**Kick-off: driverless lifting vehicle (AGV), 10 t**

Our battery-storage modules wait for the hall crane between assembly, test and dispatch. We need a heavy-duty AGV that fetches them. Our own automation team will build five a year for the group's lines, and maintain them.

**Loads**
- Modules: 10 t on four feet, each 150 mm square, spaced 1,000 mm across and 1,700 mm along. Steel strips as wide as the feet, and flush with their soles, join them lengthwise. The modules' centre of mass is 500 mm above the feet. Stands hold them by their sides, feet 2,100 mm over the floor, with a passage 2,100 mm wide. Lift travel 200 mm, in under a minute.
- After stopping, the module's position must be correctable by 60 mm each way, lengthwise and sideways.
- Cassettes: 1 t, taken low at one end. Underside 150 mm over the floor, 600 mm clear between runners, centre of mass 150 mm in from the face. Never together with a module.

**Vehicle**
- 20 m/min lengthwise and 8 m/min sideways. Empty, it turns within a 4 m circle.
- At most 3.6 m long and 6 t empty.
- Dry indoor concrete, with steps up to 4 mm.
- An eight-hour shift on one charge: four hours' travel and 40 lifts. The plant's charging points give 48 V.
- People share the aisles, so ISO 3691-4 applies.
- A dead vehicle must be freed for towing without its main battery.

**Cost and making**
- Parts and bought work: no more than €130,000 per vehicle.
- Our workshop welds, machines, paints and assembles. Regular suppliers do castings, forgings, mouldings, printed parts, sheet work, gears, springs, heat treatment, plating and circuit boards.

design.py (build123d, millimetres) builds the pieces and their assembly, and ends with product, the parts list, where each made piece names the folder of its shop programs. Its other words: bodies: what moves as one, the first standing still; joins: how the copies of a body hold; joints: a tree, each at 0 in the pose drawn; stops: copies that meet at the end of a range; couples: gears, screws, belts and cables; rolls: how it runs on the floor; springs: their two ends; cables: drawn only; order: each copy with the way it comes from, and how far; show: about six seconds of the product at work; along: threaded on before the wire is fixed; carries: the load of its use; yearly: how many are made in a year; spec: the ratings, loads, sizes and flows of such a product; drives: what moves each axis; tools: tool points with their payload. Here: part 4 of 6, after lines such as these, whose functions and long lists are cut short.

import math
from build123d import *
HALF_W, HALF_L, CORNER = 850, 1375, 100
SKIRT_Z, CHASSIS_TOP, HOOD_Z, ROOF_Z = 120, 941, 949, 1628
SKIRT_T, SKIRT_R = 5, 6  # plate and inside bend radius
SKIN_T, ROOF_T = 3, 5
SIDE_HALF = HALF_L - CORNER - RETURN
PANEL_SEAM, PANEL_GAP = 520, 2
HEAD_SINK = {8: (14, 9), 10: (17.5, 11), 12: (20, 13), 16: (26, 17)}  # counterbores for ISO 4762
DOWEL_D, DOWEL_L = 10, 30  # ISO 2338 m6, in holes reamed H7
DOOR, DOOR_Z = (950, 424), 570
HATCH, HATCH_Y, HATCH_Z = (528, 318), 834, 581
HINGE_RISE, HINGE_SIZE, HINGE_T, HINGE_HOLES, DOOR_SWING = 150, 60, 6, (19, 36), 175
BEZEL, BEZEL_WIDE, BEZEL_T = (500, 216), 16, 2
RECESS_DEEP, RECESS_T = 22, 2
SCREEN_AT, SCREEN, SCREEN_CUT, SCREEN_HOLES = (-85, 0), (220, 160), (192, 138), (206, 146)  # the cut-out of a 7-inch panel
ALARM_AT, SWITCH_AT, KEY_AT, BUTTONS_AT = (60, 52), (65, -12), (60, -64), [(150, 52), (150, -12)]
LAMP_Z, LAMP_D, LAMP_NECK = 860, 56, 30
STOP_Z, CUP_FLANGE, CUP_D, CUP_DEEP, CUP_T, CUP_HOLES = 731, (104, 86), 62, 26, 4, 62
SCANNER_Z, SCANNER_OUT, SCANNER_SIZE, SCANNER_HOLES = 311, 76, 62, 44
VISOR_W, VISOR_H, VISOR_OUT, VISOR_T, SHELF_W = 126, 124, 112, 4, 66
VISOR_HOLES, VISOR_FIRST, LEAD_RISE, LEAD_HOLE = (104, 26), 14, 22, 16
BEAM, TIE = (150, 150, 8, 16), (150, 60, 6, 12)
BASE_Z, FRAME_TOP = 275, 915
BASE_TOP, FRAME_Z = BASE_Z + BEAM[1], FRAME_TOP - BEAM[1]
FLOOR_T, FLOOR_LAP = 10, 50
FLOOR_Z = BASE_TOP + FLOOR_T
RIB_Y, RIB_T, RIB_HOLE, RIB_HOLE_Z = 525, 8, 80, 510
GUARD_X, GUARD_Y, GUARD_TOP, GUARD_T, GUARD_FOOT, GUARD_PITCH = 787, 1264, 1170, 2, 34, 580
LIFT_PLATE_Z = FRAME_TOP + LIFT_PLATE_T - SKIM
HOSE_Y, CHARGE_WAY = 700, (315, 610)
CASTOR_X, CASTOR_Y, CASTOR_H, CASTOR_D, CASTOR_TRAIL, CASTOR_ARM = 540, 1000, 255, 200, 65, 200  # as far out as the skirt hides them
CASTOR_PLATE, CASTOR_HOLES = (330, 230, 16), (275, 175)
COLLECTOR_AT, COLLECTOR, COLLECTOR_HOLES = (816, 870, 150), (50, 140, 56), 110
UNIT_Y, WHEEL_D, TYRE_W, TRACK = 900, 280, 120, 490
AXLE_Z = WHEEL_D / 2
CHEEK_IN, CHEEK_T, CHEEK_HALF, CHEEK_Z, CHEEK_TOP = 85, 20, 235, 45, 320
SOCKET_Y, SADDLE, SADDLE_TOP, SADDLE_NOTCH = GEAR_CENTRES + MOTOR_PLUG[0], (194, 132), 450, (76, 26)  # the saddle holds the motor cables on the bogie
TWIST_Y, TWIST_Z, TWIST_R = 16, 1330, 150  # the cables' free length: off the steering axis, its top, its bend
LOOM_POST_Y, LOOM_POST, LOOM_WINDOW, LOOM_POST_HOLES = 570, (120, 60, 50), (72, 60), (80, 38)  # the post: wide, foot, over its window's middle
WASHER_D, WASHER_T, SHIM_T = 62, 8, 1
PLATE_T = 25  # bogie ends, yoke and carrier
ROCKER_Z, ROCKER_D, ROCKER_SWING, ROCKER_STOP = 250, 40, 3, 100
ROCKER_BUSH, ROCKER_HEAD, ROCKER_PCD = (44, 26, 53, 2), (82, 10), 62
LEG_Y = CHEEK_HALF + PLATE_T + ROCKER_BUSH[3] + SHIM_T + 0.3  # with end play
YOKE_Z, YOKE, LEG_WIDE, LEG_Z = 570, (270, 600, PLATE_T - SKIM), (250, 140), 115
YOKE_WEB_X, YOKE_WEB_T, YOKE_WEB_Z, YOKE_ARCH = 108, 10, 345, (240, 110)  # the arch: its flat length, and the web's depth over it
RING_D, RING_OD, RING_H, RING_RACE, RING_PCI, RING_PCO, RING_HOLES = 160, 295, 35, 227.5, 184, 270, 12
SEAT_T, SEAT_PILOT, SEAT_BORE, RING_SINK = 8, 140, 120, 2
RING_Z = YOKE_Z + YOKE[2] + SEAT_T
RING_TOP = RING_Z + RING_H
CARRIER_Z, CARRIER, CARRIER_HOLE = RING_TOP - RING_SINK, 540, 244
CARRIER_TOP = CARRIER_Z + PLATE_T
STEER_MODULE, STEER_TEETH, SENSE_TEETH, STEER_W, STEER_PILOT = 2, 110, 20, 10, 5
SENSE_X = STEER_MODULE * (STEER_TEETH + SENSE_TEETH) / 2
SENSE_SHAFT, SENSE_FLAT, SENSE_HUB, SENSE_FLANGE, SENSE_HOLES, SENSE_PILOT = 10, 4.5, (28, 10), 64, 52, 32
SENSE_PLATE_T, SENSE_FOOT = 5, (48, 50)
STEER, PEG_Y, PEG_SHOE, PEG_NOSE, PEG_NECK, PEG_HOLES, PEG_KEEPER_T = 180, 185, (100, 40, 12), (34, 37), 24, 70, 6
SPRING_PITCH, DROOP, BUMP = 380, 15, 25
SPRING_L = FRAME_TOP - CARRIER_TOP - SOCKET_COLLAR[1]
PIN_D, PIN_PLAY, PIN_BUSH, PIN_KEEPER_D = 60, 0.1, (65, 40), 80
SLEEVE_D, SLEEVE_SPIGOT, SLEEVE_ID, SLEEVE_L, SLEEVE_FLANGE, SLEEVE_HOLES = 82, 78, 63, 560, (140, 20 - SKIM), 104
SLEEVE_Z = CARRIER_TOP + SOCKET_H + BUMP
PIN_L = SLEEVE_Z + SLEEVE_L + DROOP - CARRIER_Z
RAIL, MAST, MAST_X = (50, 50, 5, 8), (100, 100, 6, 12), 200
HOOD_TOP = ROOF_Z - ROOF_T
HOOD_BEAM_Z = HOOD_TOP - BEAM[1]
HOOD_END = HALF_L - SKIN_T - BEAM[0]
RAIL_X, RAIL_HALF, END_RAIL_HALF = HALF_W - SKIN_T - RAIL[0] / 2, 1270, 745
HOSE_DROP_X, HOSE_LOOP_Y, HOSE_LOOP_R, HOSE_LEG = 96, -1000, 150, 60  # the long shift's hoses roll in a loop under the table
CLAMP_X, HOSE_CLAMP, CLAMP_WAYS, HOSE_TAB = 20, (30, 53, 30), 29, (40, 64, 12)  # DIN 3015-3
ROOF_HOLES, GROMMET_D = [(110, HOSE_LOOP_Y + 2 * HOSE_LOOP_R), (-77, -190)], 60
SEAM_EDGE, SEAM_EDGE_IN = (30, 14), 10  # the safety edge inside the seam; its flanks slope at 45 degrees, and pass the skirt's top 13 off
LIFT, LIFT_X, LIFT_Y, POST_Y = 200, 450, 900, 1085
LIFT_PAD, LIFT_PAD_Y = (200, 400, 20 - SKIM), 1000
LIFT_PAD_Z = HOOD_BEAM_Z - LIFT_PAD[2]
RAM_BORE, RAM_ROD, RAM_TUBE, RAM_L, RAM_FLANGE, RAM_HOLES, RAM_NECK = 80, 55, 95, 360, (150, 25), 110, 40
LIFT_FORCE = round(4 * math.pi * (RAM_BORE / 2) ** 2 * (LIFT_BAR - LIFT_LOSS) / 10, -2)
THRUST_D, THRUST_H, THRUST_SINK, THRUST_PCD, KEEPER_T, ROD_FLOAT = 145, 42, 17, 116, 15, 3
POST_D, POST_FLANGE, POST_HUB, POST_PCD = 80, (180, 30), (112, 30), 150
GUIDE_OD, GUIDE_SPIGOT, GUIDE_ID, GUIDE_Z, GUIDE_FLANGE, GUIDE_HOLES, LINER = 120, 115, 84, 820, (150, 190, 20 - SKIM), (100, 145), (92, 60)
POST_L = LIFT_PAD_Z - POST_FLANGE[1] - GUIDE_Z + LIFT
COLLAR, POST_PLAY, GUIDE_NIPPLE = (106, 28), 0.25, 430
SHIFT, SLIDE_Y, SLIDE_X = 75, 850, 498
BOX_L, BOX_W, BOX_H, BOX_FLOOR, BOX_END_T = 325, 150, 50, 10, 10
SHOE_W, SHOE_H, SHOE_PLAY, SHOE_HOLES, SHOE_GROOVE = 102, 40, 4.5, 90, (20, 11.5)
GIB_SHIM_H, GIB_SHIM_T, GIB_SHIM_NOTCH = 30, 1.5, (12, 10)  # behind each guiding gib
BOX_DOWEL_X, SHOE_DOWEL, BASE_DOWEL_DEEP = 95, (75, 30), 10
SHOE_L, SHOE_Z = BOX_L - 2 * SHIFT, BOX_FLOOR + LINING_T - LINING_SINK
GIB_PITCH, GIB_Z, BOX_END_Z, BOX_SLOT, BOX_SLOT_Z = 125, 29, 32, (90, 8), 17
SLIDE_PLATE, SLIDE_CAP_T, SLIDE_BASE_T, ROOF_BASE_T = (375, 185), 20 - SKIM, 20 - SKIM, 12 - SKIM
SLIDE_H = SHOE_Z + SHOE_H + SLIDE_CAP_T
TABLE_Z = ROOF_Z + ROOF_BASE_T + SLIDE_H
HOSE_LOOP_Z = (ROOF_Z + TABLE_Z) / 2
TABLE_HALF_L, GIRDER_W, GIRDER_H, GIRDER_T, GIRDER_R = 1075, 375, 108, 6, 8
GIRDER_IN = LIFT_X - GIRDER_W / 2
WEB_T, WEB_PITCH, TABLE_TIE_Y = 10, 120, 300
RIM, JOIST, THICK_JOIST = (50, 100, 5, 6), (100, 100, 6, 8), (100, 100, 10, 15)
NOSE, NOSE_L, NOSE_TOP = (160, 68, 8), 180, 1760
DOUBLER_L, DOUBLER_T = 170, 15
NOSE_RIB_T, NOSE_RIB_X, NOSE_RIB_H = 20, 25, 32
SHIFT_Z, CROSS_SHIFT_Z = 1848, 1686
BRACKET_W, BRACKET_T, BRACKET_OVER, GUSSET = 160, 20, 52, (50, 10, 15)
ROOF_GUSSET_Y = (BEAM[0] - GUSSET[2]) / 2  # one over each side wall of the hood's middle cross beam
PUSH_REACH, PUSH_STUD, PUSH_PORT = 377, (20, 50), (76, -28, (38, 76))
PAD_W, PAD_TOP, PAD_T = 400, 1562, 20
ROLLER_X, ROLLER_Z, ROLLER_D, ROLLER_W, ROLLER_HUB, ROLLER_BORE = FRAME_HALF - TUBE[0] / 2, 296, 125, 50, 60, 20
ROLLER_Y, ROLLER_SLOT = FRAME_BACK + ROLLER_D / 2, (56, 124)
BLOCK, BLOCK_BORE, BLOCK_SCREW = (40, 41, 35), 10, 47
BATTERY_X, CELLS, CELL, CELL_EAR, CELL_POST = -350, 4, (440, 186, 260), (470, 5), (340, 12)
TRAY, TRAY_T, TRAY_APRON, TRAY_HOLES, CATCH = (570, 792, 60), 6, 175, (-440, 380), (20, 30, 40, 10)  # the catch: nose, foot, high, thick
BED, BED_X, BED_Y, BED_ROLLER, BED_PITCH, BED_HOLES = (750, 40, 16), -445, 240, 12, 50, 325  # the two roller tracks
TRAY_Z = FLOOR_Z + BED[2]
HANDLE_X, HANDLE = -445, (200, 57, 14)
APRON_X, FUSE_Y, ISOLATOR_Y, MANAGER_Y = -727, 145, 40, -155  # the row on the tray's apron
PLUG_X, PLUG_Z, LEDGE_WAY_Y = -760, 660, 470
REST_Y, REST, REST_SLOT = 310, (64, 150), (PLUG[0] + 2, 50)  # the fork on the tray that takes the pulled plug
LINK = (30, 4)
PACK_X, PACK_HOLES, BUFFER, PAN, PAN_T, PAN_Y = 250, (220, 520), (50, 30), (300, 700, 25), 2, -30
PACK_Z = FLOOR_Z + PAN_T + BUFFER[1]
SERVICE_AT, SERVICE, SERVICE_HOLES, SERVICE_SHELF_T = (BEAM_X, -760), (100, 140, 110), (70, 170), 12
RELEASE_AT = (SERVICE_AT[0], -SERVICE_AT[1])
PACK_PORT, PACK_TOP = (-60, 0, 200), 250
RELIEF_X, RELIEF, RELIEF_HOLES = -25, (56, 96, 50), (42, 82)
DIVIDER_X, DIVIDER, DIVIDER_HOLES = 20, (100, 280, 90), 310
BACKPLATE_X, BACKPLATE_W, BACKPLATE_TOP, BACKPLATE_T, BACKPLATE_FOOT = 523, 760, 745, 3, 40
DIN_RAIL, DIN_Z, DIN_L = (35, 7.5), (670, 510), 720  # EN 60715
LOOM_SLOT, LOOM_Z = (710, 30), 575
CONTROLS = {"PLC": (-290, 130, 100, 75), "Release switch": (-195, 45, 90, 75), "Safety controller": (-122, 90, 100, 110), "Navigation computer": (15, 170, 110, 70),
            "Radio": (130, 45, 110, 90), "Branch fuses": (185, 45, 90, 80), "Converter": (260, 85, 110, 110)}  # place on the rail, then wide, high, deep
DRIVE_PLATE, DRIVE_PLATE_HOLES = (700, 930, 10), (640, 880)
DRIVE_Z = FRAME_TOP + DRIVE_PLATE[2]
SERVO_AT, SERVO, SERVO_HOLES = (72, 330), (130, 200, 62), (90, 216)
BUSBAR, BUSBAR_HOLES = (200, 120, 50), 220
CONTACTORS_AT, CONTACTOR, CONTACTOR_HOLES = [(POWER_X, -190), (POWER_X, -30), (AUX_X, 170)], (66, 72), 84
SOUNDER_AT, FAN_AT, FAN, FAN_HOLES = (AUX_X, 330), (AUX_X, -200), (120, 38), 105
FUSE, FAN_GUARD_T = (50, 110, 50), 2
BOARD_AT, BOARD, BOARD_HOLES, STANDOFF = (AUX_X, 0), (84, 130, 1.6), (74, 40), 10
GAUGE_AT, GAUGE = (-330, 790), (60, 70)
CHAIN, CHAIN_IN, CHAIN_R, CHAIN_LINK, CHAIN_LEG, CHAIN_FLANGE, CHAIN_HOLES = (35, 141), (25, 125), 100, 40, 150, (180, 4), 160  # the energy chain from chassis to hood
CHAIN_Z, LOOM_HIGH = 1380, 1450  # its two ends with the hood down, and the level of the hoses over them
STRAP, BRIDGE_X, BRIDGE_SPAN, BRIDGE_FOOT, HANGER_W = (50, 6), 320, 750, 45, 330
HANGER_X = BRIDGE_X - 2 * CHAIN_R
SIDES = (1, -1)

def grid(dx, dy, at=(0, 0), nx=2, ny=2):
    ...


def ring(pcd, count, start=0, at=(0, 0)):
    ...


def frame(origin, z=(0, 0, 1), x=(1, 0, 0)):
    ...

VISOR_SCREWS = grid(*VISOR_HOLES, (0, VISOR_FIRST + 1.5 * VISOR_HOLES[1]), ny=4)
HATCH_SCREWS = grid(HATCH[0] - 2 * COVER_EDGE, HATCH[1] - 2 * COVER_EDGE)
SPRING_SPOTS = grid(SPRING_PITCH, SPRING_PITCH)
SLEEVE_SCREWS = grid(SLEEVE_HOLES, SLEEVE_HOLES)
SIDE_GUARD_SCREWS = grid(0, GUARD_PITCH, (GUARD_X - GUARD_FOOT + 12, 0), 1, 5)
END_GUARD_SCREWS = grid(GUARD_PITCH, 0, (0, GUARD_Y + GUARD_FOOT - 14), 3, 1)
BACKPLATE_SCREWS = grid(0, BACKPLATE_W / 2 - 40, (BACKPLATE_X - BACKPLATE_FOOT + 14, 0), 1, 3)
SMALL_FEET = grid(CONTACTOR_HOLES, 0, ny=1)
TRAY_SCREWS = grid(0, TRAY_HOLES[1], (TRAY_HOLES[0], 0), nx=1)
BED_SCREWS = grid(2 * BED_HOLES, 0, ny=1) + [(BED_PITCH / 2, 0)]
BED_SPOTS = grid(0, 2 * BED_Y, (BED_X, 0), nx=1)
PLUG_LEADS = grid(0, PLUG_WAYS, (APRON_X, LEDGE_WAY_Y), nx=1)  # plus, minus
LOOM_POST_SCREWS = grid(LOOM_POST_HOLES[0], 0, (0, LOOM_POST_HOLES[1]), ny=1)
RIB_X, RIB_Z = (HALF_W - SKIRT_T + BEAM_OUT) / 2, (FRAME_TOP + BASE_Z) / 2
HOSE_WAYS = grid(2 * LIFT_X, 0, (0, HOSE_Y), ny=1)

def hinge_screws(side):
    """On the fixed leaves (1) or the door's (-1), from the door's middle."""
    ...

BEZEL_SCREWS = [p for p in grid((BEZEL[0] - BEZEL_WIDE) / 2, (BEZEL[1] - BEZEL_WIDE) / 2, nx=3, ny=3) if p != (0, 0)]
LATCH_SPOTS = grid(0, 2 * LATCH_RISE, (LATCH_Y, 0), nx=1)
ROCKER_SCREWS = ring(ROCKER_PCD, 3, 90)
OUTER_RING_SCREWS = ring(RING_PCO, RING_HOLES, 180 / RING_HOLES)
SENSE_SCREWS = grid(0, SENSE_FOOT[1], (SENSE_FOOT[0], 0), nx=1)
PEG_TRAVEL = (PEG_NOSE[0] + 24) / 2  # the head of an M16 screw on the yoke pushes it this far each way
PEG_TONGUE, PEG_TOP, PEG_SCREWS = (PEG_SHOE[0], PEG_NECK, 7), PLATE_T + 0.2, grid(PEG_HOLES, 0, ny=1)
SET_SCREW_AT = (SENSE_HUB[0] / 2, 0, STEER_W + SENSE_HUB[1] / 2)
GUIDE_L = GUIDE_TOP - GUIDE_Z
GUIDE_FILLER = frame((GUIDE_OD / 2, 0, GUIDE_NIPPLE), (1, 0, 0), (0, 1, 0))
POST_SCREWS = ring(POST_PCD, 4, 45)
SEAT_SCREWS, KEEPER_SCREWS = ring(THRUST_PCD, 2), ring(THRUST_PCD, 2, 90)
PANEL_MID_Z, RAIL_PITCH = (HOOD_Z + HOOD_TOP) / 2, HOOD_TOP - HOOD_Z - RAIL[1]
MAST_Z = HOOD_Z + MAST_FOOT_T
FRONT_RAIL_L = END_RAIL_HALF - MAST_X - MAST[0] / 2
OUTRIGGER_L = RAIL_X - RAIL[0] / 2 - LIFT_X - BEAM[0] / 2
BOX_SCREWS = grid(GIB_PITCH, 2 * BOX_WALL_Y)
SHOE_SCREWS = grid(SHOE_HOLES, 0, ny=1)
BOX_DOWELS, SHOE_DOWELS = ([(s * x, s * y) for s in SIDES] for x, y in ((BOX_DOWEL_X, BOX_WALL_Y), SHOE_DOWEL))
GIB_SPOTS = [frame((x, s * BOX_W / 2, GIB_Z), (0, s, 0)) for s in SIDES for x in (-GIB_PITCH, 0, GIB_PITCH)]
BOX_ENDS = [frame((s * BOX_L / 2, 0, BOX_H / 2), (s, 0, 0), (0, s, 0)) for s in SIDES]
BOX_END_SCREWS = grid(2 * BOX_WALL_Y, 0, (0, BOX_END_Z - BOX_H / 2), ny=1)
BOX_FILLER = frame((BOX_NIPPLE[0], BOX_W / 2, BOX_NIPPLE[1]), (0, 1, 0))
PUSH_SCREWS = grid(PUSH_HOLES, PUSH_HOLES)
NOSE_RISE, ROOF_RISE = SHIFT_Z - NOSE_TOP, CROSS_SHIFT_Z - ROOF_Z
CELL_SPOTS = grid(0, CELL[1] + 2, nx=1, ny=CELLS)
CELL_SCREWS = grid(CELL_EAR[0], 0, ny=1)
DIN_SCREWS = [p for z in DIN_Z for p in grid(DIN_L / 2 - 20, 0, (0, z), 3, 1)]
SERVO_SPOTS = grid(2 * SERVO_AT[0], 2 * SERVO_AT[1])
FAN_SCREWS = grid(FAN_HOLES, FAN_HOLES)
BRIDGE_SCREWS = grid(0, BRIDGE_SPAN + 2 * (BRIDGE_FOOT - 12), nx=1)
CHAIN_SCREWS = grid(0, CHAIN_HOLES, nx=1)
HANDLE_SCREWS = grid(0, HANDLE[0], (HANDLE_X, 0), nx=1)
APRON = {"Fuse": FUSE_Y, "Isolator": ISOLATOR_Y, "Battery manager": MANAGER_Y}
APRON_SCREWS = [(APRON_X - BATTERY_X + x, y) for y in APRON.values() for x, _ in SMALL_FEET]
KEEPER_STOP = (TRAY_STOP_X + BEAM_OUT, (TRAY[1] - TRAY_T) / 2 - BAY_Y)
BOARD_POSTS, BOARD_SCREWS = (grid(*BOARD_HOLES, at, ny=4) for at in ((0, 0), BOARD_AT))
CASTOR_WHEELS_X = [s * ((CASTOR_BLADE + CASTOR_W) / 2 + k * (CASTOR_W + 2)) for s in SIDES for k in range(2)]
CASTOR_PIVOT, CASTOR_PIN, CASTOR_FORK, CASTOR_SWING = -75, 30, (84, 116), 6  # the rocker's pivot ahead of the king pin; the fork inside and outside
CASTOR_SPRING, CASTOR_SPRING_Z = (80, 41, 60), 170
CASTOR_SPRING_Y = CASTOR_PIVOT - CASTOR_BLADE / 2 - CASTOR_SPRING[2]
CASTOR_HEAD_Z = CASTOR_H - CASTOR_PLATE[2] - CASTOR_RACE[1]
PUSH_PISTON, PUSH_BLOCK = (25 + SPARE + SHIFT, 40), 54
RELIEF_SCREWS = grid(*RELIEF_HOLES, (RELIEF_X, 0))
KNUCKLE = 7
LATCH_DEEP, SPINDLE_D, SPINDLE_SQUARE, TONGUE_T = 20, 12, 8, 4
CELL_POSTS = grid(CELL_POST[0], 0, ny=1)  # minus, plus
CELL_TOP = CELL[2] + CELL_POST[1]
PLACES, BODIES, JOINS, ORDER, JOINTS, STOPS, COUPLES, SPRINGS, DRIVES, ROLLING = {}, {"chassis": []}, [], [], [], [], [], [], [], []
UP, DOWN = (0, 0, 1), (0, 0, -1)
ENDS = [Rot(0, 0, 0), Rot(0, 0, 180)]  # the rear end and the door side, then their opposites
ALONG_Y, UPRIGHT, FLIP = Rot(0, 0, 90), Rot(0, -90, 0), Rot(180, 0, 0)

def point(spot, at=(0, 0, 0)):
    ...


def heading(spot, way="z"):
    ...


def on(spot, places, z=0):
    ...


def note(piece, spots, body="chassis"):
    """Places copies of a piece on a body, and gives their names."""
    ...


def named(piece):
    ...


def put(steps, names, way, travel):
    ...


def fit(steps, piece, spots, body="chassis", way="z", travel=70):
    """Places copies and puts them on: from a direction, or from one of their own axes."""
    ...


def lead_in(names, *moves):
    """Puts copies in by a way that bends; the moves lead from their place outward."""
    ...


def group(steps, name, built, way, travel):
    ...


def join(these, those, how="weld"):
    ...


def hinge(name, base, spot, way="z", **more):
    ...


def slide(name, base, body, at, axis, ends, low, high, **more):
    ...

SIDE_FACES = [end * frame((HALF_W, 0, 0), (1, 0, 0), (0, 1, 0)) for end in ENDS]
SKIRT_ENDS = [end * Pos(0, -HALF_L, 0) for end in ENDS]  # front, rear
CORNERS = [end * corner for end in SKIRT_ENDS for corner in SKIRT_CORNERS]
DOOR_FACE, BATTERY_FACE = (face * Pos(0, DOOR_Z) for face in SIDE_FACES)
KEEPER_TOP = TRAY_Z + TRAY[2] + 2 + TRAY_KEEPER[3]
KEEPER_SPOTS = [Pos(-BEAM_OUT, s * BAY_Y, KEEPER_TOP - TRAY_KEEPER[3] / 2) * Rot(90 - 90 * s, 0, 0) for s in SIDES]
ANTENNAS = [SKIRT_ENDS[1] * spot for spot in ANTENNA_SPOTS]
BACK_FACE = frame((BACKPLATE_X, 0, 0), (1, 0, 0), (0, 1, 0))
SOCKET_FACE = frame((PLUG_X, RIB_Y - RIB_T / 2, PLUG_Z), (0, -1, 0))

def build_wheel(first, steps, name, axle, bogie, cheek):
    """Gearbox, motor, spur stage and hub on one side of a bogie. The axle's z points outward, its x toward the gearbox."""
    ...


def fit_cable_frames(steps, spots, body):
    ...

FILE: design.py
def build_drive_unit(name, unit):
    """Bogie, yoke and carrier are bored and faced after welding. The sleeves find their places on the pins before their screws are tightened."""
    carrier, yoke, bogie, encoder = (f"{name} {part}" for part in ("carrier", "swivel", "rocker", "encoder"))
    axles = [unit * end * frame((0, 0, AXLE_Z), (1, 0, 0), (0, 1, 0)) for end in ENDS]
    pivots = [unit * end * frame((0, 0, ROCKER_Z), (0, 1, 0), (-1, 0, 0)) for end in ENDS]
    lower = []
    axle = fit(lower, "Axle", axles[:1], bogie)
    cheeks = fit(lower, "Bogie cheek", [spot * Pos(0, 0, CHEEK_IN) for spot in axles], bogie, travel=200)
    ends = fit(lower, "Bogie end", [spot * Pos(0, 0, CHEEK_HALF) for spot in pivots], bogie)
    join(cheeks, axle + ends + fit(lower, "Loom saddle", [unit * Pos(0, 0, SADDLE_TOP) * FLIP], bogie, UP))
    for end, bush in zip(ends, fit(lower, "Rocker bush", [spot * Pos(0, 0, CHEEK_HALF + PLATE_T) for spot in pivots], bogie)):
        join([end], [bush], "press")
    wheels, fork, steps = [], [], []
    for side, spot, cheek in zip(("right", "left"), axles, cheeks):
        build_wheel(lower, wheels, f"{name} {side}", spot, bogie, cheek)
    fit_cable_frames(wheels, [unit * end * Pos(0, SOCKET_Y, SADDLE_TOP) for end in ENDS], bogie)
    top = fit(fork, "Yoke plate", [unit * Pos(0, 0, YOKE_Z)], yoke)
    webs = fit(fork, "Yoke web", [unit * end * frame((YOKE_WEB_X, 0, YOKE_Z), (1, 0, 0), (0, 1, 0)) for end in ENDS], yoke, DOWN)
    join(top, webs)
    join(top + webs, fit(fork, "Yoke leg", [spot * Pos(0, 0, LEG_Y) for spot in pivots], yoke))
    fit(fork, "Cap screw M16x25", [unit * Pos(0, PEG_Y, YOKE_Z + YOKE[2])], yoke)
    slot = fit(steps, "Carrier", [unit * Pos(0, 0, CARRIER_Z)], carrier)
    sockets = fit(steps, "Pin socket", on(unit, SPRING_SPOTS, CARRIER_TOP), carrier)
    join(slot, sockets)
    middle = unit * Pos(0, -PEG_Y, CARRIER_Z)
    peg = fit(steps, "Steering peg", [middle], name + " peg", DOWN)
    fit(steps, "Peg keeper", [middle * Pos(0, 0, PEG_TOP)], name + " peg")
    fit(steps, "Cap screw M8x20", on(middle, PEG_SCREWS, PEG_TOP + PEG_KEEPER_T), name + " peg")
    JOINS.extend([pin, socket, "press"] for pin, socket in zip(fit(steps, "Spring pin", on(unit, SPRING_SPOTS, CARRIER_Z), carrier, travel=150), sockets))
    fit(steps, "Pin keeper", on(unit, SPRING_SPOTS, CARRIER_Z - WASHER_T), carrier, DOWN)
    fit(steps, "Hex bolt M16x35", [spot * FLIP for spot in on(unit, SPRING_SPOTS, CARRIER_Z - WASHER_T)], carrier)
    seat = unit * Pos(0, 0, RING_Z)
    put(steps, note("Slewing outer ring", [seat], carrier) + note("Slewing inner ring", [seat], yoke), DOWN, 70)
    fit(steps, "Cap screw M10x40", [spot * FLIP for spot in on(seat, OUTER_RING_SCREWS, HEAD_SINK[10][1])], carrier)
    fit(steps, "Ring seat", [seat * Pos(0, 0, -SEAT_T)], yoke, DOWN)
    fit(steps, "Ring grommet", [seat * Pos(0, 0, SEAT_T)], yoke)
    group(steps, name + " yoke", fork, DOWN, 70)
    fit(steps, "Cap screw M10x50", [spot * FLIP for spot in on(unit, ring(RING_PCI, RING_HOLES), YOKE_Z)], yoke)
    large = fit(steps, "Steering gear", [unit * Pos(0, 0, RING_TOP + STEER_W) * FLIP], yoke, UP)
    fit(steps, "Cap screw M10x20", on(unit, ring(RING_PCI, 4), RING_TOP + STEER_W), yoke)
    sensor, mount = [], unit * Pos(SENSE_X, 0, CARRIER_TOP)
    fit(sensor, "Encoder plate", [mount], carrier)
    face, meshed = mount * Pos(0, 0, SENSE_PLATE_T), Rot(0, 0, 180 / SENSE_TEETH)
    gear_seat = unit * Pos(SENSE_X, 0, RING_TOP + 2) * meshed
    put(sensor, note("Encoder body", [face], carrier) + note("Encoder shaft", [face * meshed], encoder), UP, 70)
    fit(sensor, "Cap screw M4x10", on(face, grid(SENSE_HOLES, SENSE_HOLES), 6), carrier)
    small = fit(sensor, "Encoder pinion", [gear_seat], encoder, DOWN)
    fit(sensor, "Set screw", [gear_seat * frame((SENSE_FLAT + 8, 0, SET_SCREW_AT[2]), (1, 0, 0), (0, 1, 0))], encoder, travel=20)
    group(steps, encoder, sensor, UP, 70)
    fit(steps, "Cap screw M6x20", on(face, SENSE_SCREWS), carrier)  # tightened with the backlash set
    group(steps, name + " bogie", lower + wheels, DOWN, 450)
    fit(steps, "Rocker shim", [spot * Pos(0, 0, LEG_Y - SHIM_T) for spot in pivots], yoke, "x", 160)  # chosen for the end play
    outside = [spot * Pos(0, 0, LEG_Y + PLATE_T) for spot in pivots]
    fit(steps, "Rocker pin", outside, yoke)
    fit(steps, "Cap screw M8x30", [p for spot in outside for p in on(spot, ROCKER_SCREWS, ROCKER_HEAD[1])], yoke)
    stops = fit(steps, "Cap screw M16x45", [spot * Pos(0, -ROCKER_STOP) for spot in outside], yoke)
    springs = fit(steps, "Spring", on(unit, SPRING_SPOTS, FRAME_TOP - SPRING_L), travel=PIN_L)
    sleeves = []
    for spot in on(unit, SPRING_SPOTS, SLEEVE_Z):
        built = []
        sleeves += fit(built, "Spring sleeve", [spot])
        join(sleeves[-1:], fit(built, "Sleeve flange", [spot * Pos(0, 0, LIFT_PLATE_Z - SLEEVE_Z)], way=DOWN, travel=200))
        join(sleeves[-1:], fit(built, "Pin bush", [spot * Pos(0, 0, SLEEVE_L - PIN_BUSH[1]), spot * Pos(0, 0, PIN_BUSH[1]) * FLIP]), "press")
        group(ORDER, sleeves[-1], built, UP, 200)
    group(ORDER, name + " unit", steps, DOWN, 1300)  # the chassis is craned onto it
    fit(ORDER, "Cap screw M12x40", [p for spot in on(unit, SPRING_SPOTS, LIFT_PLATE_Z + SLEEVE_FLANGE[1]) for p in on(spot, SLEEVE_SCREWS)])
    keepers = fit(ORDER, "Pin keeper", on(unit, SPRING_SPOTS, CARRIER_Z + PIN_L), carrier)
    fit(ORDER, "Hex bolt M16x35", on(unit, SPRING_SPOTS, CARRIER_Z + PIN_L + WASHER_T), carrier)
    for spring, spot in zip(springs, on(unit, SPRING_SPOTS)):
        SPRINGS.append({"copy": spring, "from": [carrier, point(spot, (0, 0, FRAME_TOP - SPRING_L))], "to": ["chassis", point(spot, (0, 0, FRAME_TOP))]})
    slide(name + " suspension", "chassis", carrier, point(unit, (0, 0, CARRIER_TOP)), UP, (-DROOP, BUMP), [keepers[0], sleeves[0]], [sockets[0], sleeves[0]])
    hinge(yoke, carrier, seat, range=[-STEER, STEER])
    slide(name + " peg", carrier, name + " peg", point(middle), (1, 0, 0), (-PEG_TRAVEL, PEG_TRAVEL), peg + slot, peg + slot)
    hinge(encoder, carrier, face)
    hinge(bogie, yoke, pivots[0], range=[-ROCKER_SWING, ROCKER_SWING], after={name + " suspension": BUMP}, holds_by="load")
    STOPS.extend({"joint": bogie, "at": s * ROCKER_SWING, "between": [ends[0], stops[0]]} for s in SIDES)
    COUPLES.append({"follows": encoder, "drive": yoke, "ratio": -STEER_TEETH / SENSE_TEETH, "between": small + large})


def fit_castor(name, spot):
    """Unladen, its rocker rests on the fork. From 8 kN on it gives 3 kN a mm, so that the four share the load on an uneven floor."""
    fork, rocker = name + " swivel", name + " rocker"
    pivot, axle = (spot * frame((0, y, CASTOR_D / 2), (1, 0, 0), (0, 1, 0)) for y in (CASTOR_PIVOT, CASTOR_TRAIL))
    seat = spot * frame((0, CASTOR_SPRING_Y, CASTOR_SPRING_Z), (0, 1, 0))
    pair, spring, wheels = note("Castor fork", [spot], fork) + note("Castor rocker", [spot], rocker), note("Castor spring", [seat], fork), []
    hinge(fork, "chassis", spot * Pos(0, 0, CASTOR_HEAD_Z))
    hinge(rocker, fork, pivot, range=[0, CASTOR_SWING])
    STOPS.extend({"joint": rocker, "at": at, "between": pair} for at in (0, CASTOR_SWING))
    SPRINGS.append({"copy": spring[0], "from": [fork, point(seat)], "to": [rocker, point(seat, (0, 0, CASTOR_SPRING[2]))]})
    for k, x in enumerate(CASTOR_WHEELS_X, 1):
        wheel = f"{name} wheel {k}"
        wheels += note("Castor wheel", [axle * Pos(0, 0, x)], wheel)
        hinge(wheel, rocker, axle * Pos(0, 0, x))
        ROLLING.append([wheel, wheels[-1]])
    put(ORDER, note("Castor plate", [spot]) + pair + spring + wheels, DOWN, 200)
    fit(ORDER, "Cap screw M16x35", [p * FLIP for p in on(spot, grid(*CASTOR_HOLES), CASTOR_H - CASTOR_PLATE[2])])


def fit_running_gear():
    for name, y in (("front", -UNIT_Y), ("rear", UNIT_Y)):
        build_drive_unit(name, Pos(0, y, 0))
    for k, spot in enumerate(on(Pos(), grid(2 * CASTOR_X, 2 * CASTOR_Y)), 1):
        fit_castor(f"castor {k}", spot)
    for side, s in zip(("right", "left"), SIDES):
        built, name, axle = [], side + " roller", frame((s * ROLLER_X, ROLLER_Y, ROLLER_Z), (1, 0, 0), (0, 0, -1))
        fit(built, "Roller axle", [axle])
        put(built, note("Roller", [axle], name) + note("Roller bearings", [axle]), heading(axle), 100)
        fit(built, "Roller block", [axle * turn * Pos(0, 0, -ROLLER_HUB / 2 - BLOCK[2]) for turn in (Rot(0, 0, 0), Rot(0, 180, 0))], way="-z")
        ORDER.extend([{"group": name, "steps": built}, {"put": ["@" + name], "path": [[0, 45, 0], [0, 0, -260]]}])
        fit(ORDER, "Cover screw M8x16", [frame((s * ROLLER_X + x, -HALF_L, ROLLER_Z), (0, -1, 0)) for x in (-BLOCK_SCREW, BLOCK_SCREW)])
        hinge(name, "chassis", axle)  # shims under its blocks set it against the stile; they aren't drawn
        COUPLES.append({"follows": name, "drive": "lift", "between": [f"{piece}-{len(PLACES['Roller'])}" for piece in ("Roller", "Frame stile")], "friction": True})


def fit_on_shelf(piece, at):
    shelf = Pos(*at, BASE_TOP + SERVICE_SHELF_T)
    lead_in(note(piece, [shelf]), (0, 0, 20), (300, 0, 0))  # through the hatch
    lead_in(note("Cap screw M8x16", on(shelf, grid(*SERVICE_HOLES), 8)), (0, 0, 30), (350, 0, 0))


def fit_hydraulics():
    floor, feet = Pos(0, 0, FLOOR_Z), grid(*PACK_HOLES, (PACK_X, 0))
    fit(ORDER, "Drip tray", [floor * Pos(PACK_X, PAN_Y)], travel=520)
    fit(ORDER, "Buffer", on(floor, feet, PAN_T))
    fit(ORDER, "Lock nut M10", [spot * FLIP for spot in on(floor, feet, -FLOOR_T)])
    fit(ORDER, "Power pack", [Pos(PACK_X, 0, PACK_Z)], travel=520)
    fit(ORDER, "Cap screw M10x16", on(Pos(), feet, PACK_Z + 6))
    fit(ORDER, "Lift relief", [Pos(PACK_X + RELIEF_X, 0, PACK_Z + PACK_TOP)])
    fit(ORDER, "Cap screw M6x60", on(Pos(PACK_X, 0, PACK_Z), RELIEF_SCREWS, PACK_TOP + RELIEF[2]))
    fit(ORDER, "Flow divider", [floor * Pos(DIVIDER_X, 0)], travel=520)
    fit(ORDER, "Cap screw M8x16", on(floor, grid(0, DIVIDER_HOLES, (DIVIDER_X, 0), nx=1), 8))
    fit_on_shelf("Service block", SERVICE_AT)


def fit_battery():
    """Fuse, isolator, plug and its leads ride on the tray; the socket stays on the chassis, beside the doorway.
    With the plug pulled and laid in its rest, and two screws out, the tray rolls out dead, and nothing hangs in its way."""
    beds, built, tray = on(Pos(), BED_SPOTS, FLOOR_Z), [], Pos(BATTERY_X, 0, TRAY_Z)
    lead_in(note("Battery socket", [SOCKET_FACE]), (0, -100, 0), (-300, 0, 0))
    fit(ORDER, "Cap screw M6x12", on(SOCKET_FACE, SMALL_FEET, 4))
    fit(ORDER, "Roller track", beds, way="-x", travel=820)
    fit(ORDER, "Cap screw M6x12", [p for bed in beds for p in on(bed, BED_SCREWS, 3)])
    join(fit(built, "Battery tray", [tray]), fit(built, "Plug rest", [frame((PLUG_X, REST_Y, TRAY_Z + TRAY_T), (0, -1, 0))], way=UP))
    cells = on(tray, CELL_SPOTS, TRAY_T)
    fit(built, "Battery module", [cell * ENDS[k % 2] for k, cell in enumerate(cells)])  # every other one is turned round, so that the links put them in series
    for piece, y in APRON.items():
        fit(built, piece, [Pos(APRON_X, y, TRAY_Z + TRAY_T)])
    fit(built, "Cap screw M6x12", [p for cell in cells for p in on(cell, CELL_SCREWS, CELL_EAR[1])] + on(tray, APRON_SCREWS, TRAY_T + 4))
    fit(built, "Tray handle", [tray * Pos(HANDLE_X, 0, TRAY_T)])
    fit(built, "Cap screw M8x16", [spot * FLIP for spot in on(tray, HANDLE_SCREWS)])
    links = [cell * Pos(CELL_POSTS[1 - k % 2][0], CELL[1] / 2 + 1, CELL_TOP) for k, cell in enumerate(cells[:-1])]
    fit(built, "Battery link", links)
    poles = [cell * Pos(*CELL_POSTS[0], CELL_TOP) for cell in (cells[0], cells[-1])]
    fit(built, "Cable lug", poles)
    for piece, spots, posts in (("Link cover", links, grid(0, CELL[1] + 2, nx=1)), ("Pole cover", poles, [(0, 0)])):
        for spot in spots:
            fit(built, "Contact washer", on(spot, posts, LINK[1]))
            join(fit(built, "Hex bolt M8x16", on(spot, posts, LINK[1] + 2)), fit(built, piece, [spot]), "press")
    group(ORDER, "battery", built, (-1, 0, 0), 820)
    fit(ORDER, "Tray spacer", on(tray, TRAY_SCREWS, -BED[2]), way="-x", travel=100)
    lead_in(note("Cap screw M8x30", on(tray, TRAY_SCREWS, TRAY_T)), (0, 0, 40), (-300, 0, 0))
    fit(ORDER, "Cap screw M10x25", [Pos(*point(spot, KEEPER_STOP)[:2], KEEPER_TOP) for spot in KEEPER_SPOTS], travel=40)
    lead_in(note("Battery plug", [SOCKET_FACE]), (0, -70, 0), (-300, 0, 0))
    fit(ORDER, "Ledge grommet", on(Pos(), PLUG_LEADS, FRAME_TOP + SKIRT_T))

def fit_electrics():
    floor, built = Pos(0, 0, FLOOR_Z), []
    fit(built, "Backplate", [BACK_FACE])
    rails = fit(built, "DIN rail", [BACK_FACE * Pos(0, z) for z in DIN_Z])
    fit(built, "Button screw M5x12", on(BACK_FACE, DIN_SCREWS, 1))
    fit(built, "Lock nut M5", [spot * FLIP for spot in on(BACK_FACE, DIN_SCREWS, -BACKPLATE_T)])
    fit(built, "Loom edging", [BACK_FACE * Pos(0, LOOM_Z)])
    for piece, (y, *_) in CONTROLS.items():
        join(fit(built, piece, [BACK_FACE * Pos(y, DIN_Z[0])]), rails[:1], "snap")
    join(fit(built, "Terminal strip", [BACK_FACE * Pos(0, DIN_Z[1])]), rails[1:], "snap")
    group(ORDER, "controls", built, (1, 0, 0), 400)
    fit(ORDER, "Cap screw M8x12", on(floor, BACKPLATE_SCREWS, BACKPLATE_T))
    fit_on_shelf("Release battery", RELEASE_AT)
    top = Pos(0, 0, DRIVE_Z)
    fit(ORDER, "Drive plate", [Pos(0, 0, FRAME_TOP)])
    fit(ORDER, "Cap screw M8x20", on(top, grid(*DRIVE_PLATE_HOLES)))
    fit(ORDER, "Servo drive", on(top, SERVO_SPOTS))
    fit(ORDER, "Busbar block", [top])
    screws = [p for spot in on(top, SERVO_SPOTS) for p in on(spot, grid(*SERVO_HOLES), 4)] + on(top, grid(BUSBAR_HOLES, 0, ny=1), 4)
    for piece, spots in (("Contactor", on(top, CONTACTORS_AT)), ("Sounder", on(top, [SOUNDER_AT])), ("Lift gauge", [ENDS[1] * Pos(*GAUGE_AT, LIFT_PLATE_Z)])):
        fit(ORDER, piece, spots)
        screws += [p for spot in spots for p in on(spot, SMALL_FEET, 4)]
    fit(ORDER, "Cap screw M6x12", screws)
    fit(ORDER, "Standoff", on(top, BOARD_SCREWS))
    fit(ORDER, "Brake board", on(top, [BOARD_AT], STANDOFF))
    fit(ORDER, "Button screw M3x6", on(top, BOARD_SCREWS, STANDOFF + BOARD[2]))
    for piece, z in (("Fan guard", 0), ("Fan", FAN_GUARD_T), ("Fan guard", FAN_GUARD_T + FAN[1])):
        fit(ORDER, piece, on(top, [FAN_AT], z))
    fit(ORDER, "Cap screw M4x50", on(top * Pos(*FAN_AT), FAN_SCREWS, FAN[1] + 2 * FAN_GUARD_T))
    fit(ORDER, "Loom bridge", [top * Pos(BRIDGE_X, 0)], travel=120)
    fit(ORDER, "Cap screw M8x16", on(top * Pos(BRIDGE_X, 0), BRIDGE_SCREWS, STRAP[1]))
    fit(ORDER, "Hose grommet", [spot for end in ENDS for spot in on(end, HOSE_WAYS, LIFT_PLATE_Z)] + [Pos(*CHARGE_WAY, LIFT_PLATE_Z)])
    for end in ENDS:
        post = end * Pos(0, LOOM_POST_Y, LIFT_PLATE_Z)
        window = post * frame((0, STRAP[1], TWIST_Z - LIFT_PLATE_Z), (0, 1, 0))
        fit(ORDER, "Loom grommet", [end * Pos(0, UNIT_Y, LIFT_PLATE_Z)])
        fit(ORDER, "Loom post", [post])
        fit(ORDER, "Cap screw M8x20", on(post, LOOM_POST_SCREWS, STRAP[1]))
        fit_cable_frames(ORDER, [window * turn * Pos(0, -TWIST_Y) for turn in ENDS], "chassis")
    fit(ORDER, "Collector", [Pos(*COLLECTOR_AT)], way=DOWN)
    fit(ORDER, "Cap screw M8x55", [p * FLIP for p in on(Pos(*COLLECTOR_AT), grid(0, COLLECTOR_HOLES, nx=1), HEAD_SINK[8][1] - COLLECTOR[2])])
    fit(ORDER, "Antenna", ANTENNAS)
    for spot in ANTENNAS:
        lead_in(note("Antenna nut", [spot * Pos(0, 0, -SKIRT_T) * FLIP]), (0, -350, 0), (math.copysign(650, spot.position.X), 0, 0))


def fit_corners():
    fit(ORDER, "Rib grommet", [rib * Pos(0, RIB_HOLE_Z - RIB_Z, RIB_T) for rib in PLACES["Skirt rib"] + PLACES["Socket rib"]])
    for k, corner in enumerate(CORNERS, 1):
        fit(ORDER, "Dome lamp", [corner * Pos(0, LAMP_Z)])
        fit(ORDER, "Lamp nut", [corner * Pos(0, LAMP_Z, -SKIRT_T) * FLIP], travel=20)
        built, cup = [], corner * Pos(0, STOP_Z)
        seat = cup * Pos(0, 0, -CUP_DEEP)
        fit(built, "Stop cup", [cup])
        put(built, note("Stop body", [seat]) + note("Stop head", [seat]), heading(seat), 70)
        fit(built, "Panel nut", [seat * Pos(0, 0, -CUP_T) * FLIP])
        fit(built, "Stop contacts", [seat], way="-z")
        group(ORDER, f"stop {k}", built, heading(cup), 100)
        fit(ORDER, "Button screw M5x10", on(cup, grid(CUP_HOLES, CUP_HOLES), CUP_T))
        bracket = corner * Pos(0, SCANNER_Z)
        stand = bracket * frame((0, 0, SCANNER_OUT), (0, 1, 0))
        fit(ORDER, "Scanner bracket", [bracket])
        fit(ORDER, "Button screw M5x10", on(bracket, VISOR_SCREWS, VISOR_T))
        fit(ORDER, "Lead grommet", [bracket * Pos(0, LEAD_RISE, VISOR_T)])
        fit(ORDER, "Scanner", [stand], way="-y", travel=100)
        fit(ORDER, "Cap screw M4x10", [p * FLIP for p in on(stand, grid(SCANNER_HOLES, 0, ny=1), -VISOR_T)])


def hang_door(door, face, built, sill):
    latches = dict(zip((door + " lower latch", door + " upper latch"), on(face, LATCH_SPOTS)))
    for name, spot in latches.items():
        put(built, note("Latch body", [spot], door) + note("Latch spindle", [spot], name), heading(spot), 70)
        fit(built, "Panel nut", [spot * Pos(0, 0, -SKIRT_T) * FLIP], door)
    group(ORDER, door, built, heading(face), 120)
    for (name, spot), way in zip(latches.items(), ("-z", "z")):
        tongue = note("Latch tongue", [spot], name)
        lead_in(tongue, Vector(heading(spot, "-z")) * 20, Vector(heading(spot, "-x")) * 20, (0, 0, -650))
        fit(ORDER, "Hex bolt M6x12", [spot * Pos(0, 0, -LATCH_DEEP - 0.1 - TONGUE_T) * FLIP], name, travel=20)
        hinge(name, door, spot, way, range=[0, 90], holds_by=tongue + [sill])
    hinges = on(face, grid(0, 2 * HINGE_RISE, (DOOR[0] / 2, 0), nx=1))
    for spot in hinges:
        put(ORDER, note("Hinge fixed leaf", [spot]) + note("Hinge door leaf", [spot], door), heading(spot), 40)
    for side, body in zip(SIDES, ("chassis", door)):
        fit(ORDER, "Sunk screw M6x20", on(face, hinge_screws(side), HINGE_T), body)
        fit(ORDER, "Lock nut M6", [spot * FLIP for spot in on(face, hinge_screws(side), -SKIRT_T)], body, travel=20)
    hinge(door, "chassis", hinges[0] * Pos(0, 0, KNUCKLE), "y", range=[0, DOOR_SWING], after={name: 90 for name in latches}, holds_by="hand")


def fit_covers():
    for face in SIDE_FACES:
        hatches = on(face, grid(2 * HATCH_Y, 0, (0, HATCH_Z), ny=1), -SKIRT_T)
        fit(ORDER, "Hatch", hatches)
        fit(ORDER, "Cover screw M5x10", [p for hatch in hatches for p in on(hatch, HATCH_SCREWS, SKIRT_T)])
    built, back = [], DOOR_FACE * Pos(0, 0, -SKIRT_T - RECESS_DEEP)
    panel = back * Pos(0, 0, RECESS_T)
    join(fit(built, "Door", [DOOR_FACE * Pos(0, 0, -SKIRT_T)], "door"), fit(built, "Control recess", [back], "door", "-z"))
    fit(built, "Bezel", [DOOR_FACE], "door")
    fit(built, "Button screw M4x6", on(DOOR_FACE, BEZEL_SCREWS, BEZEL_T), "door")
    screen = panel * Pos(*SCREEN_AT)
    put(built, note("Touch screen", [screen], "door") + note("Screen glass", [screen * Pos(0, 12, 4)], "door"), heading(screen), 80)
    fit(built, "Button screw M4x12", on(screen, grid(*SCREEN_HOLES), 5), "door")
    fit(built, "Lock nut M4", [spot * FLIP for spot in on(screen, grid(*SCREEN_HOLES), -RECESS_T)], "door")
    for piece, places in (("Alarm lamp", [ALARM_AT]), ("Main switch", [SWITCH_AT]), ("Key switch", [KEY_AT]), ("Push button", BUTTONS_AT)):
        fit(built, piece, on(panel, places), "door", travel=100)
        fit(built, "Panel nut", [spot * FLIP for spot in on(back, places)], "door")
    hang_door("door", DOOR_FACE, built, "Door sill-1")
    built = []
    fit(built, "Battery cover", [BATTERY_FACE * Pos(0, 0, -SKIRT_T)], "battery door")
    hang_door("battery door", BATTERY_FACE, built, "Door sill-2")


def weld_hood():
    """MIG fillet welds; the skins are stitched, but the roof has an unbroken seam along both edges of the middle cross beam, which takes the side shift's thrust.
    After stress relief the four lift pads are faced in one clamping, and so are the four slide bases."""
    steps, middle = [], HOOD_BEAM_Z + BEAM[1] / 2
    beams = fit(steps, "Hood long beam", [end * Pos(LIFT_X, 0, middle) * ALONG_Y for end in ENDS], "hood", UP)
    cross = fit(steps, "Hood cross beam", [Pos(0, y, middle) for y in (-SLIDE_Y, 0, SLIDE_Y)], "hood", UP, 200)
    ends = fit(steps, "Hood end beam", [end * Pos(0, HOOD_END + BEAM[0] / 2, middle) for end in ENDS], "hood", "y")
    join(beams, cross + ends)
    tops, bottoms = [], []
    for end, beam in zip(ENDS, beams):
        join([beam], fit(steps, "Lift pad", [Pos(point(end, (LIFT_X, 0, 0))[0], 0, LIFT_PAD_Z) * turn * Pos(0, LIFT_PAD_Y) for turn in ENDS], "hood", DOWN))
        arms = fit(steps, "Hood outrigger", on(end, grid(0, 2 * SLIDE_Y, (LIFT_X + (BEAM[0] + OUTRIGGER_L) / 2, 0), nx=1), middle), "hood", "x")
        rails = [end * frame((RAIL_X, 0, PANEL_MID_Z + s * RAIL_PITCH / 2), (1, 0, 0), (0, 1, 0)) for s in SIDES]
        tops += fit(steps, "Side rail", rails[:1], "hood")
        uprights = fit(steps, "Hood upright", [end * frame((RAIL_X, s * y, PANEL_MID_Z), (1, 0, 0), UP) for y in (PANEL_SEAM, SIDE_HALF) for s in SIDES], "hood", DOWN)
        bottoms += fit(steps, "Side rail", rails[1:], "hood", DOWN)
        join([beam, tops[-1]], arms)
        join([tops[-1], bottoms[-1]], uprights)
    masts = fit(steps, "Mast", [Pos(s * MAST_X, SKIN_T - HALF_L + MAST[0] / 2, (MAST_Z + HOOD_BEAM_Z) / 2) * UPRIGHT for s in SIDES], "hood", DOWN)
    foot = fit(steps, "Mast foot", [Pos(0, SKIN_T - HALF_L + MAST[0] / 2, HOOD_Z)], "hood", DOWN)
    pad = fit(steps, "Frame pad", [frame((0, SKIN_T - HALF_L, (PAD_TOP + HOOD_Z) / 2), (0, -1, 0))], "hood")
    join(masts, ends[1:] + pad + foot)
    join(pad, ends[1:] + foot)
    rail_y, rail_z = HALF_L - SKIN_T - RAIL[0] / 2, HOOD_Z + RAIL[1] / 2
    short = fit(steps, "Front rail", [Pos(s * (END_RAIL_HALF - FRONT_RAIL_L / 2), -rail_y, rail_z) for s in SIDES], "hood", DOWN)
    JOINS.extend([rail, mast, "weld"] for rail, mast in zip(short, masts))
    roof = fit(steps, "Roof", [Pos(0, 0, HOOD_TOP)], "hood")
    join(roof, beams + cross + ends + tops + fit(steps, "Loom hanger", [Pos(HANGER_X, 0, HOOD_TOP) * FLIP], "hood", DOWN, 300))
    join(fit(steps, "Hood front", [SKIRT_ENDS[0] * Pos(0, 0, HOOD_Z)], "hood", "-y", 200), ends[1:] + short + tops + bottoms)
    rear = fit(steps, "Hood rear", [SKIRT_ENDS[1] * Pos(0, 0, HOOD_Z)], "hood", "-y", 200)
    long = fit(steps, "Rear rail", [Pos(0, rail_y, rail_z)], "hood", DOWN)
    join(rear, ends[:1] + tops + bottoms + long)
    corners = []
    for k, (x, y, end_rail) in enumerate(((-1, -1, short[1]), (1, -1, short[0]), (1, 1, long[0]), (-1, 1, long[0]))):
        corners += fit(steps, "Corner plate", [Pos(x * END_RAIL_HALF, y * RAIL_HALF, HOOD_Z) * Rot(0, 0, 180 + 90 * k)], "hood", DOWN)
        join(corners[-1:], [end_rail, bottoms[x < 0]])
    join(roof, fit(steps, "Roof base", CROSS_SLIDES, "hood") + fit(steps, "Hose tab", [ROOF_CLAMP * TAB_BEHIND], "hood", UP))
    bracket = fit(steps, "Roof bracket", [CROSS_RAM * Rot(0, 0, 90) * Pos(0, -ROOF_RISE, -BRACKET_T)], "hood", UP)
    ribs = fit(steps, "Roof gusset", [frame((CROSS_RAM.position.X - BRACKET_T, s * ROOF_GUSSET_Y, ROOF_Z), (0, 1, 0), (-1, 0, 0)) for s in SIDES], "hood", UP)
    join(roof, bracket + ribs)
    join(bracket, ribs)
    for end, skirt, side_rail, end_rails in zip(ENDS, SKIRT_ENDS, bottoms, (short + foot + corners[:2], long + corners[2:])):  # after painting
        join([side_rail], fit(steps, "Side edge", [end * Pos(HALF_W - SEAM_EDGE_IN - SEAM_EDGE[0] / 2, 0, HOOD_Z)], "hood", DOWN), "glue")
        join(end_rails + bottoms, fit(steps, "End edge", [skirt * Pos(0, 0, HOOD_Z)], "hood", DOWN), "glue")
    return steps


RAM_SPOTS = [end * Pos(s * LIFT_X, LIFT_Y, LIFT_PLATE_Z) for end in ENDS for s in SIDES]
POST_SPOTS = [end * Pos(s * LIFT_X, POST_Y, 0) * Rot(0, 0, 90 - 90 * s) for end in ENDS for s in SIDES]
CROSS_SLIDES = on(Pos(), grid(2 * LIFT_X, 2 * SLIDE_Y), ROOF_Z)
LONG_SLIDES = [spot * ALONG_Y for spot in on(Pos(), grid(2 * SLIDE_X, 2 * SLIDE_Y), TABLE_Z + GIRDER_H)]
CROSS_RAM = frame((GIRDER_IN - BRACKET_T - PUSH_REACH, 0, CROSS_SHIFT_Z), (1, 0, 0), DOWN)
LONG_RAM = frame((0, JOIST[0] / 2 - SLIDE_Y - PUSH_REACH, SHIFT_Z), (0, 1, 0), (-1, 0, 0))
TABLE_CLAMP = frame((CLAMP_X, HOSE_LOOP_Y - HOSE_CLAMP[2] / 2, HOSE_LOOP_Z), (0, 1, 0))
ROOF_CLAMP = frame((CLAMP_X, ROOF_HOLES[0][1] + HOSE_CLAMP[2] / 2, HOSE_LOOP_Z), (0, -1, 0))
TAB_BEHIND = Pos(0, ROOF_Z - HOSE_LOOP_Z, -HOSE_TAB[2])


def fit_lift():
    """Guides and posts stand on faced seats. The guides float in their holes, and their bolts are tightened last, with the posts in them."""
    hood, tubes, flanges = weld_hood(), [], []
    for spot in POST_SPOTS:
        built, foot = [], spot * Pos(0, 0, GUIDE_Z)
        tubes += fit(built, "Guide tube", [foot])
        join(tubes[-1:], fit(built, "Guide flange", [spot * Pos(0, 0, LIFT_PLATE_Z)], way=DOWN, travel=170))
        join(tubes[-1:], fit(built, "Guide liner", [foot * Pos(0, 0, GUIDE_L - LINER[1]), foot * Pos(0, 0, LINER[1]) * FLIP], travel=80), "press")
        fit(built, "Grease nipple", [foot * GUIDE_FILLER], travel=20)
        group(ORDER, tubes[-1], built, UP, 200)
        fit(ORDER, "Hex bolt M16x40", on(spot, grid(*GUIDE_HOLES), LIFT_PLATE_Z + GUIDE_FLANGE[2]))
        built, socket = [], spot * Pos(0, 0, LIFT_PAD_Z - POST_FLANGE[1])
        fit(built, "Guide post", [socket * Pos(0, 0, -POST_L)], "hood")
        flanges += fit(built, "Post flange", [socket], "hood")
        fit(built, "Cap screw M16x45", [socket * Pos(0, 0, POST_FLANGE[1] - HEAD_SINK[16][1])], "hood")
        group(hood, flanges[-1], built, DOWN, 70)
        fit(hood, "Cap screw M12x45", [p * FLIP for p in on(socket, POST_SCREWS)], "hood")
    seats = [spot * Pos(0, 0, LIFT_PAD_Z - THRUST_H - LIFT_PLATE_Z) for spot in RAM_SPOTS]
    fit(hood, "Thrust seat", seats, "hood", DOWN)
    fit(hood, "Cap screw M12x45", [p * FLIP for seat in seats for p in on(seat, SEAT_SCREWS, HEAD_SINK[12][1])], "hood")
    for spot in RAM_SPOTS:
        put(ORDER, note("Lift barrel", [spot]) + note("Lift rod", [spot], "hood"), UP, 70)
        fit(ORDER, "Cap screw M16x45", on(spot, grid(RAM_HOLES, RAM_HOLES), RAM_FLANGE[1]))
    for end in ENDS:
        fit(ORDER, "Side guard", [end * Pos(GUARD_X, 0, FRAME_TOP + SKIRT_T)])
        fit(ORDER, "Button screw M5x8", on(end, SIDE_GUARD_SCREWS, FRAME_TOP + SKIRT_T + GUARD_T))
    for end in ENDS:
        fit(ORDER, "End guard", [end * Pos(0, GUARD_Y - GUARD_T, FRAME_TOP)], travel=300)
        fit(ORDER, "Button screw M5x8", on(end, END_GUARD_SCREWS, FRAME_TOP + GUARD_T))
    group(ORDER, "hood", hood, UP, 850)
    fit(ORDER, "Rod keeper", [Pos(seat.position) * Rot(0, 0, 180 * (seat.position.X > 0)) * Pos(0, 0, -KEEPER_T) for seat in seats], "hood", "-x", 500)
    fit(ORDER, "Cap screw M12x70", [p * FLIP for seat in seats for p in on(seat, KEEPER_SCREWS, -KEEPER_T)], "hood")
    ends = [spot * Pos(0, 0, GUIDE_Z - LIFT - COLLAR[1]) for spot in POST_SPOTS]
    collars = note("Stop collar", ends, "hood")
    for name, end in zip(collars + note("Cap screw M16x55", [spot * FLIP for spot in ends], "hood"), 2 * ends):  # through the hatches
        lead_in([name], (0, 0, -70), (0, -math.copysign(150, end.position.Y), 0), (math.copysign(500, end.position.X), 0, 0))
    lead_in(note("Chain fixed end", [Pos(BRIDGE_X, 0, CHAIN_Z)]) + note("Chain moving end", [Pos(HANGER_X, 0, CHAIN_Z)], "hood"), (0, 0, -20), (800, 0, 0))
    for x, body in ((BRIDGE_X, "chassis"), (HANGER_X, "hood")):
        fit(ORDER, "Cap screw M6x12", [spot * FLIP for spot in on(Pos(x, 0), CHAIN_SCREWS, CHAIN_Z - CHAIN_FLANGE[1])], body)
    fit(ORDER, "Roof grommet", on(Pos(), ROOF_HOLES, ROOF_Z), "hood")
    slide("lift", "chassis", "hood", (0, 0, HOOD_Z), UP, (0, LIFT), [flanges[0], tubes[0]], [collars[0], tubes[0]])
    DRIVES.append({"joint": "lift", "by": ["Lift barrel-1", "Lift rod-1"], "rated": LIFT_FORCE, "peak": LIFT_FORCE, "speed": 5, "brake": True})


def stage(name, base, body, steps, slides, seats, base_t, carrier, ram):
    """Sets the table or the deck on its four slides, and couples its cylinder. seats: what the boxes stand on; carrier: what each cap is welded under; the four are faced together."""
    def shut(faces):
        ends = fit(ORDER, "Slide end", faces, base)
        fit(ORDER, "Cover screw M8x25", [p for face in faces for p in on(face, BOX_END_SCREWS, BOX_END_T)], base)
        return ends

    boxes = [spot * Pos(0, 0, base_t) for spot in slides]
    caps = fit(steps, "Slide cap", [box * Pos(0, 0, SLIDE_H - SLIDE_CAP_T) for box in boxes], body, DOWN)
    for box, under, cap, seat in zip(boxes, carrier, caps, seats):
        join([under], [cap])
        join([cap], fit(steps, "Dowel", on(box, SHOE_DOWELS, SLIDE_H - SLIDE_CAP_T - DOWEL_L / 2), body, DOWN), "press")
        join([seat], fit(ORDER, "Dowel", on(box, BOX_DOWELS, -BASE_DOWEL_DEEP), base), "press")
    shoes = fit(steps, "Slide shoe", [box * Pos(0, 0, SHOE_Z) for box in boxes], body, DOWN)
    for shoe, box in zip(shoes, boxes):
        join([shoe], fit(steps, "Slide lining", on(box, SHOE_SCREWS, BOX_FLOOR), body, DOWN), "press")
    fit(steps, "Cap screw M12x40", [p * FLIP for box in boxes for p in on(box, SHOE_SCREWS, SHOE_Z + HEAD_SINK[12][1])], body)
    inward = [min((box * end for end in ENDS), key=lambda spot: (spot * BOX_FILLER).position.length) for box in boxes]  # the nipples face the middle
    fit(ORDER, "Slide box", inward, base)
    fit(ORDER, "Grease nipple", [box * BOX_FILLER for box in inward], base, travel=20)
    fit(ORDER, "Cap screw M8x50", [p for box in boxes for p in on(box, BOX_SCREWS, BOX_H - HEAD_SINK[8][1])], base)
    inner, outer = zip(*(sorted((box * end for end in BOX_ENDS), key=lambda face: face.position.length) for box in boxes))
    near = shut(inner)
    unit = note("Shift barrel", [ram], base) + note("Shift rod", [ram], body)
    put(ORDER, unit + note("Shift elbow", [ram * frame((-PUSH_BLOCK, 10, z), (-1, 0, 0), UP) for z in PUSH_PORT[2]], base), UP, 150)
    fit(ORDER, "Cap screw M12x40", [p * FLIP for p in on(ram, PUSH_SCREWS, -BRACKET_T)], base)
    group(ORDER, body, steps, UP, 150)
    for box, end in zip(boxes, outer):
        guides = box.position.dot(Vector(heading(box, "y"))) > 0
        walls, way = [box * frame((0, s * (SHOE_W + SHOE_PLAY) / 2, GIB_Z), (0, -s, 0), (s, 0, 0)) for s in SIDES], (tuple(heading(end)), BOX_L + 30)
        if guides:
            fit(ORDER, "Gib shim", walls, base, *way)
            fit(ORDER, "Slide gib", [wall * Pos(0, 0, GIB_SHIM_T) for wall in walls], base, *way)
        else:
            fit(ORDER, "Free gib", walls, base, *way)
    fit(ORDER, "Washer M10", [box * spot for box in boxes for spot in GIB_SPOTS], base, travel=35)
    fit(ORDER, "Cap screw M10x35", [box * spot * Pos(0, 0, 2) for box in boxes for spot in GIB_SPOTS], base, travel=40)
    far = shut(outer)
    fit(ORDER, "Washer M20", [ram * Pos(0, 0, PUSH_REACH + BRACKET_T)], body, travel=30)
    fit(ORDER, "Lock nut M20", [ram * Pos(0, 0, PUSH_REACH + BRACKET_T + 3)], body, travel=35)  # run up without tension, so that the rod takes no side load
    slide(name, base, body, point(boxes[0]), heading(boxes[0], "x"), (-SHIFT, SHIFT), [shoes[0], far[0]], [shoes[0], near[0]])
    DRIVES.append({"joint": name, "by": unit, "rated": 15000, "peak": 15000, "speed": 10, "brake": True})


def fit_table():
    steps, top = [], TABLE_Z + GIRDER_H
    girders = fit(steps, "Table girder", [Pos(s * LIFT_X, 0, top) * FLIP for s in (-1, 1)], "table", UP)
    webs = [s * y for s in SIDES for y in (TABLE_HALF_L - WEB_T / 2, SLIDE_Y + WEB_PITCH / 2, SLIDE_Y - WEB_PITCH / 2, TABLE_TIE_Y, WEB_PITCH / 2)]  # at the ends, under the slides, behind the ties and the lug
    for girder, s in zip(girders, (-1, 1)):
        join([girder], fit(steps, "Girder web", [frame((s * LIFT_X, y, TABLE_Z), (0, -1, 0)) for y in webs], "table", DOWN, 130))
    ties = fit(steps, "Table tie", [Pos(0, s * y, TABLE_Z + JOIST[1] / 2) for y in (TABLE_HALF_L - JOIST[0] / 2, TABLE_TIE_Y) for s in (-1, 1)], "table", UP, 150)
    join(girders, ties)
    nose = fit(steps, "Table nose", [Pos(0, -TABLE_HALF_L - NOSE_L / 2, NOSE_TOP) * ALONG_Y * FLIP], "table", (0, -1, 0))
    bracket = fit(steps, "Nose bracket", [LONG_RAM * Pos(0, -NOSE_RISE, -BRACKET_T)], "table", UP)
    rib = fit(steps, "Nose gusset", [frame((0, LONG_RAM.position.Y - BRACKET_T, NOSE_TOP), (-1, 0, 0), (0, -1, 0))], "table", UP)
    doubler = fit(steps, "Nose doubler", [Pos(0, -TABLE_HALF_L - DOUBLER_L / 2, NOSE_TOP - NOSE[2] - DOUBLER_T)], "table", DOWN)
    join(nose, ties[:1] + bracket + rib + doubler)
    join(doubler, ties[:1])
    join(bracket, rib)
    for piece, x, way, to in (("Nose rib", NOSE_RIB_X, UP, bracket), ("Nose heel", (NOSE[0] - NOSE_RIB_T) / 2, DOWN, [])):
        join(fit(steps, piece, [frame((s * x, -TABLE_HALF_L, TABLE_Z), (1, 0, 0), (0, 1, 0)) for s in SIDES], "table", way, 150), ties[:1] + nose + to)
    join(ties[:1], fit(steps, "Hose tab", [TABLE_CLAMP * TAB_BEHIND], "table", DOWN))
    lug = fit(steps, "Rod lug", [CROSS_RAM * Rot(0, 0, 90) * Pos(0, 0, PUSH_REACH)], "table", UP)
    join(girders[1:], lug)
    under = [girders[0]] * 2 + [girders[1]] * 2
    JOINS.extend([a, b, "weld"] for a, b in zip(under, fit(steps, "Slide base", LONG_SLIDES, "table")))
    stage("side shift", "hood", "table", steps, CROSS_SLIDES, named("Roof base"), ROOF_BASE_T, under, CROSS_RAM)
    for spot, body in ((TABLE_CLAMP, "table"), (ROOF_CLAMP, "hood")):
        fit(ORDER, "Hose clamp", [spot], body)
        fit(ORDER, "Hex bolt M8x40", [spot * Pos(0, 0, HOSE_CLAMP[2])], body)
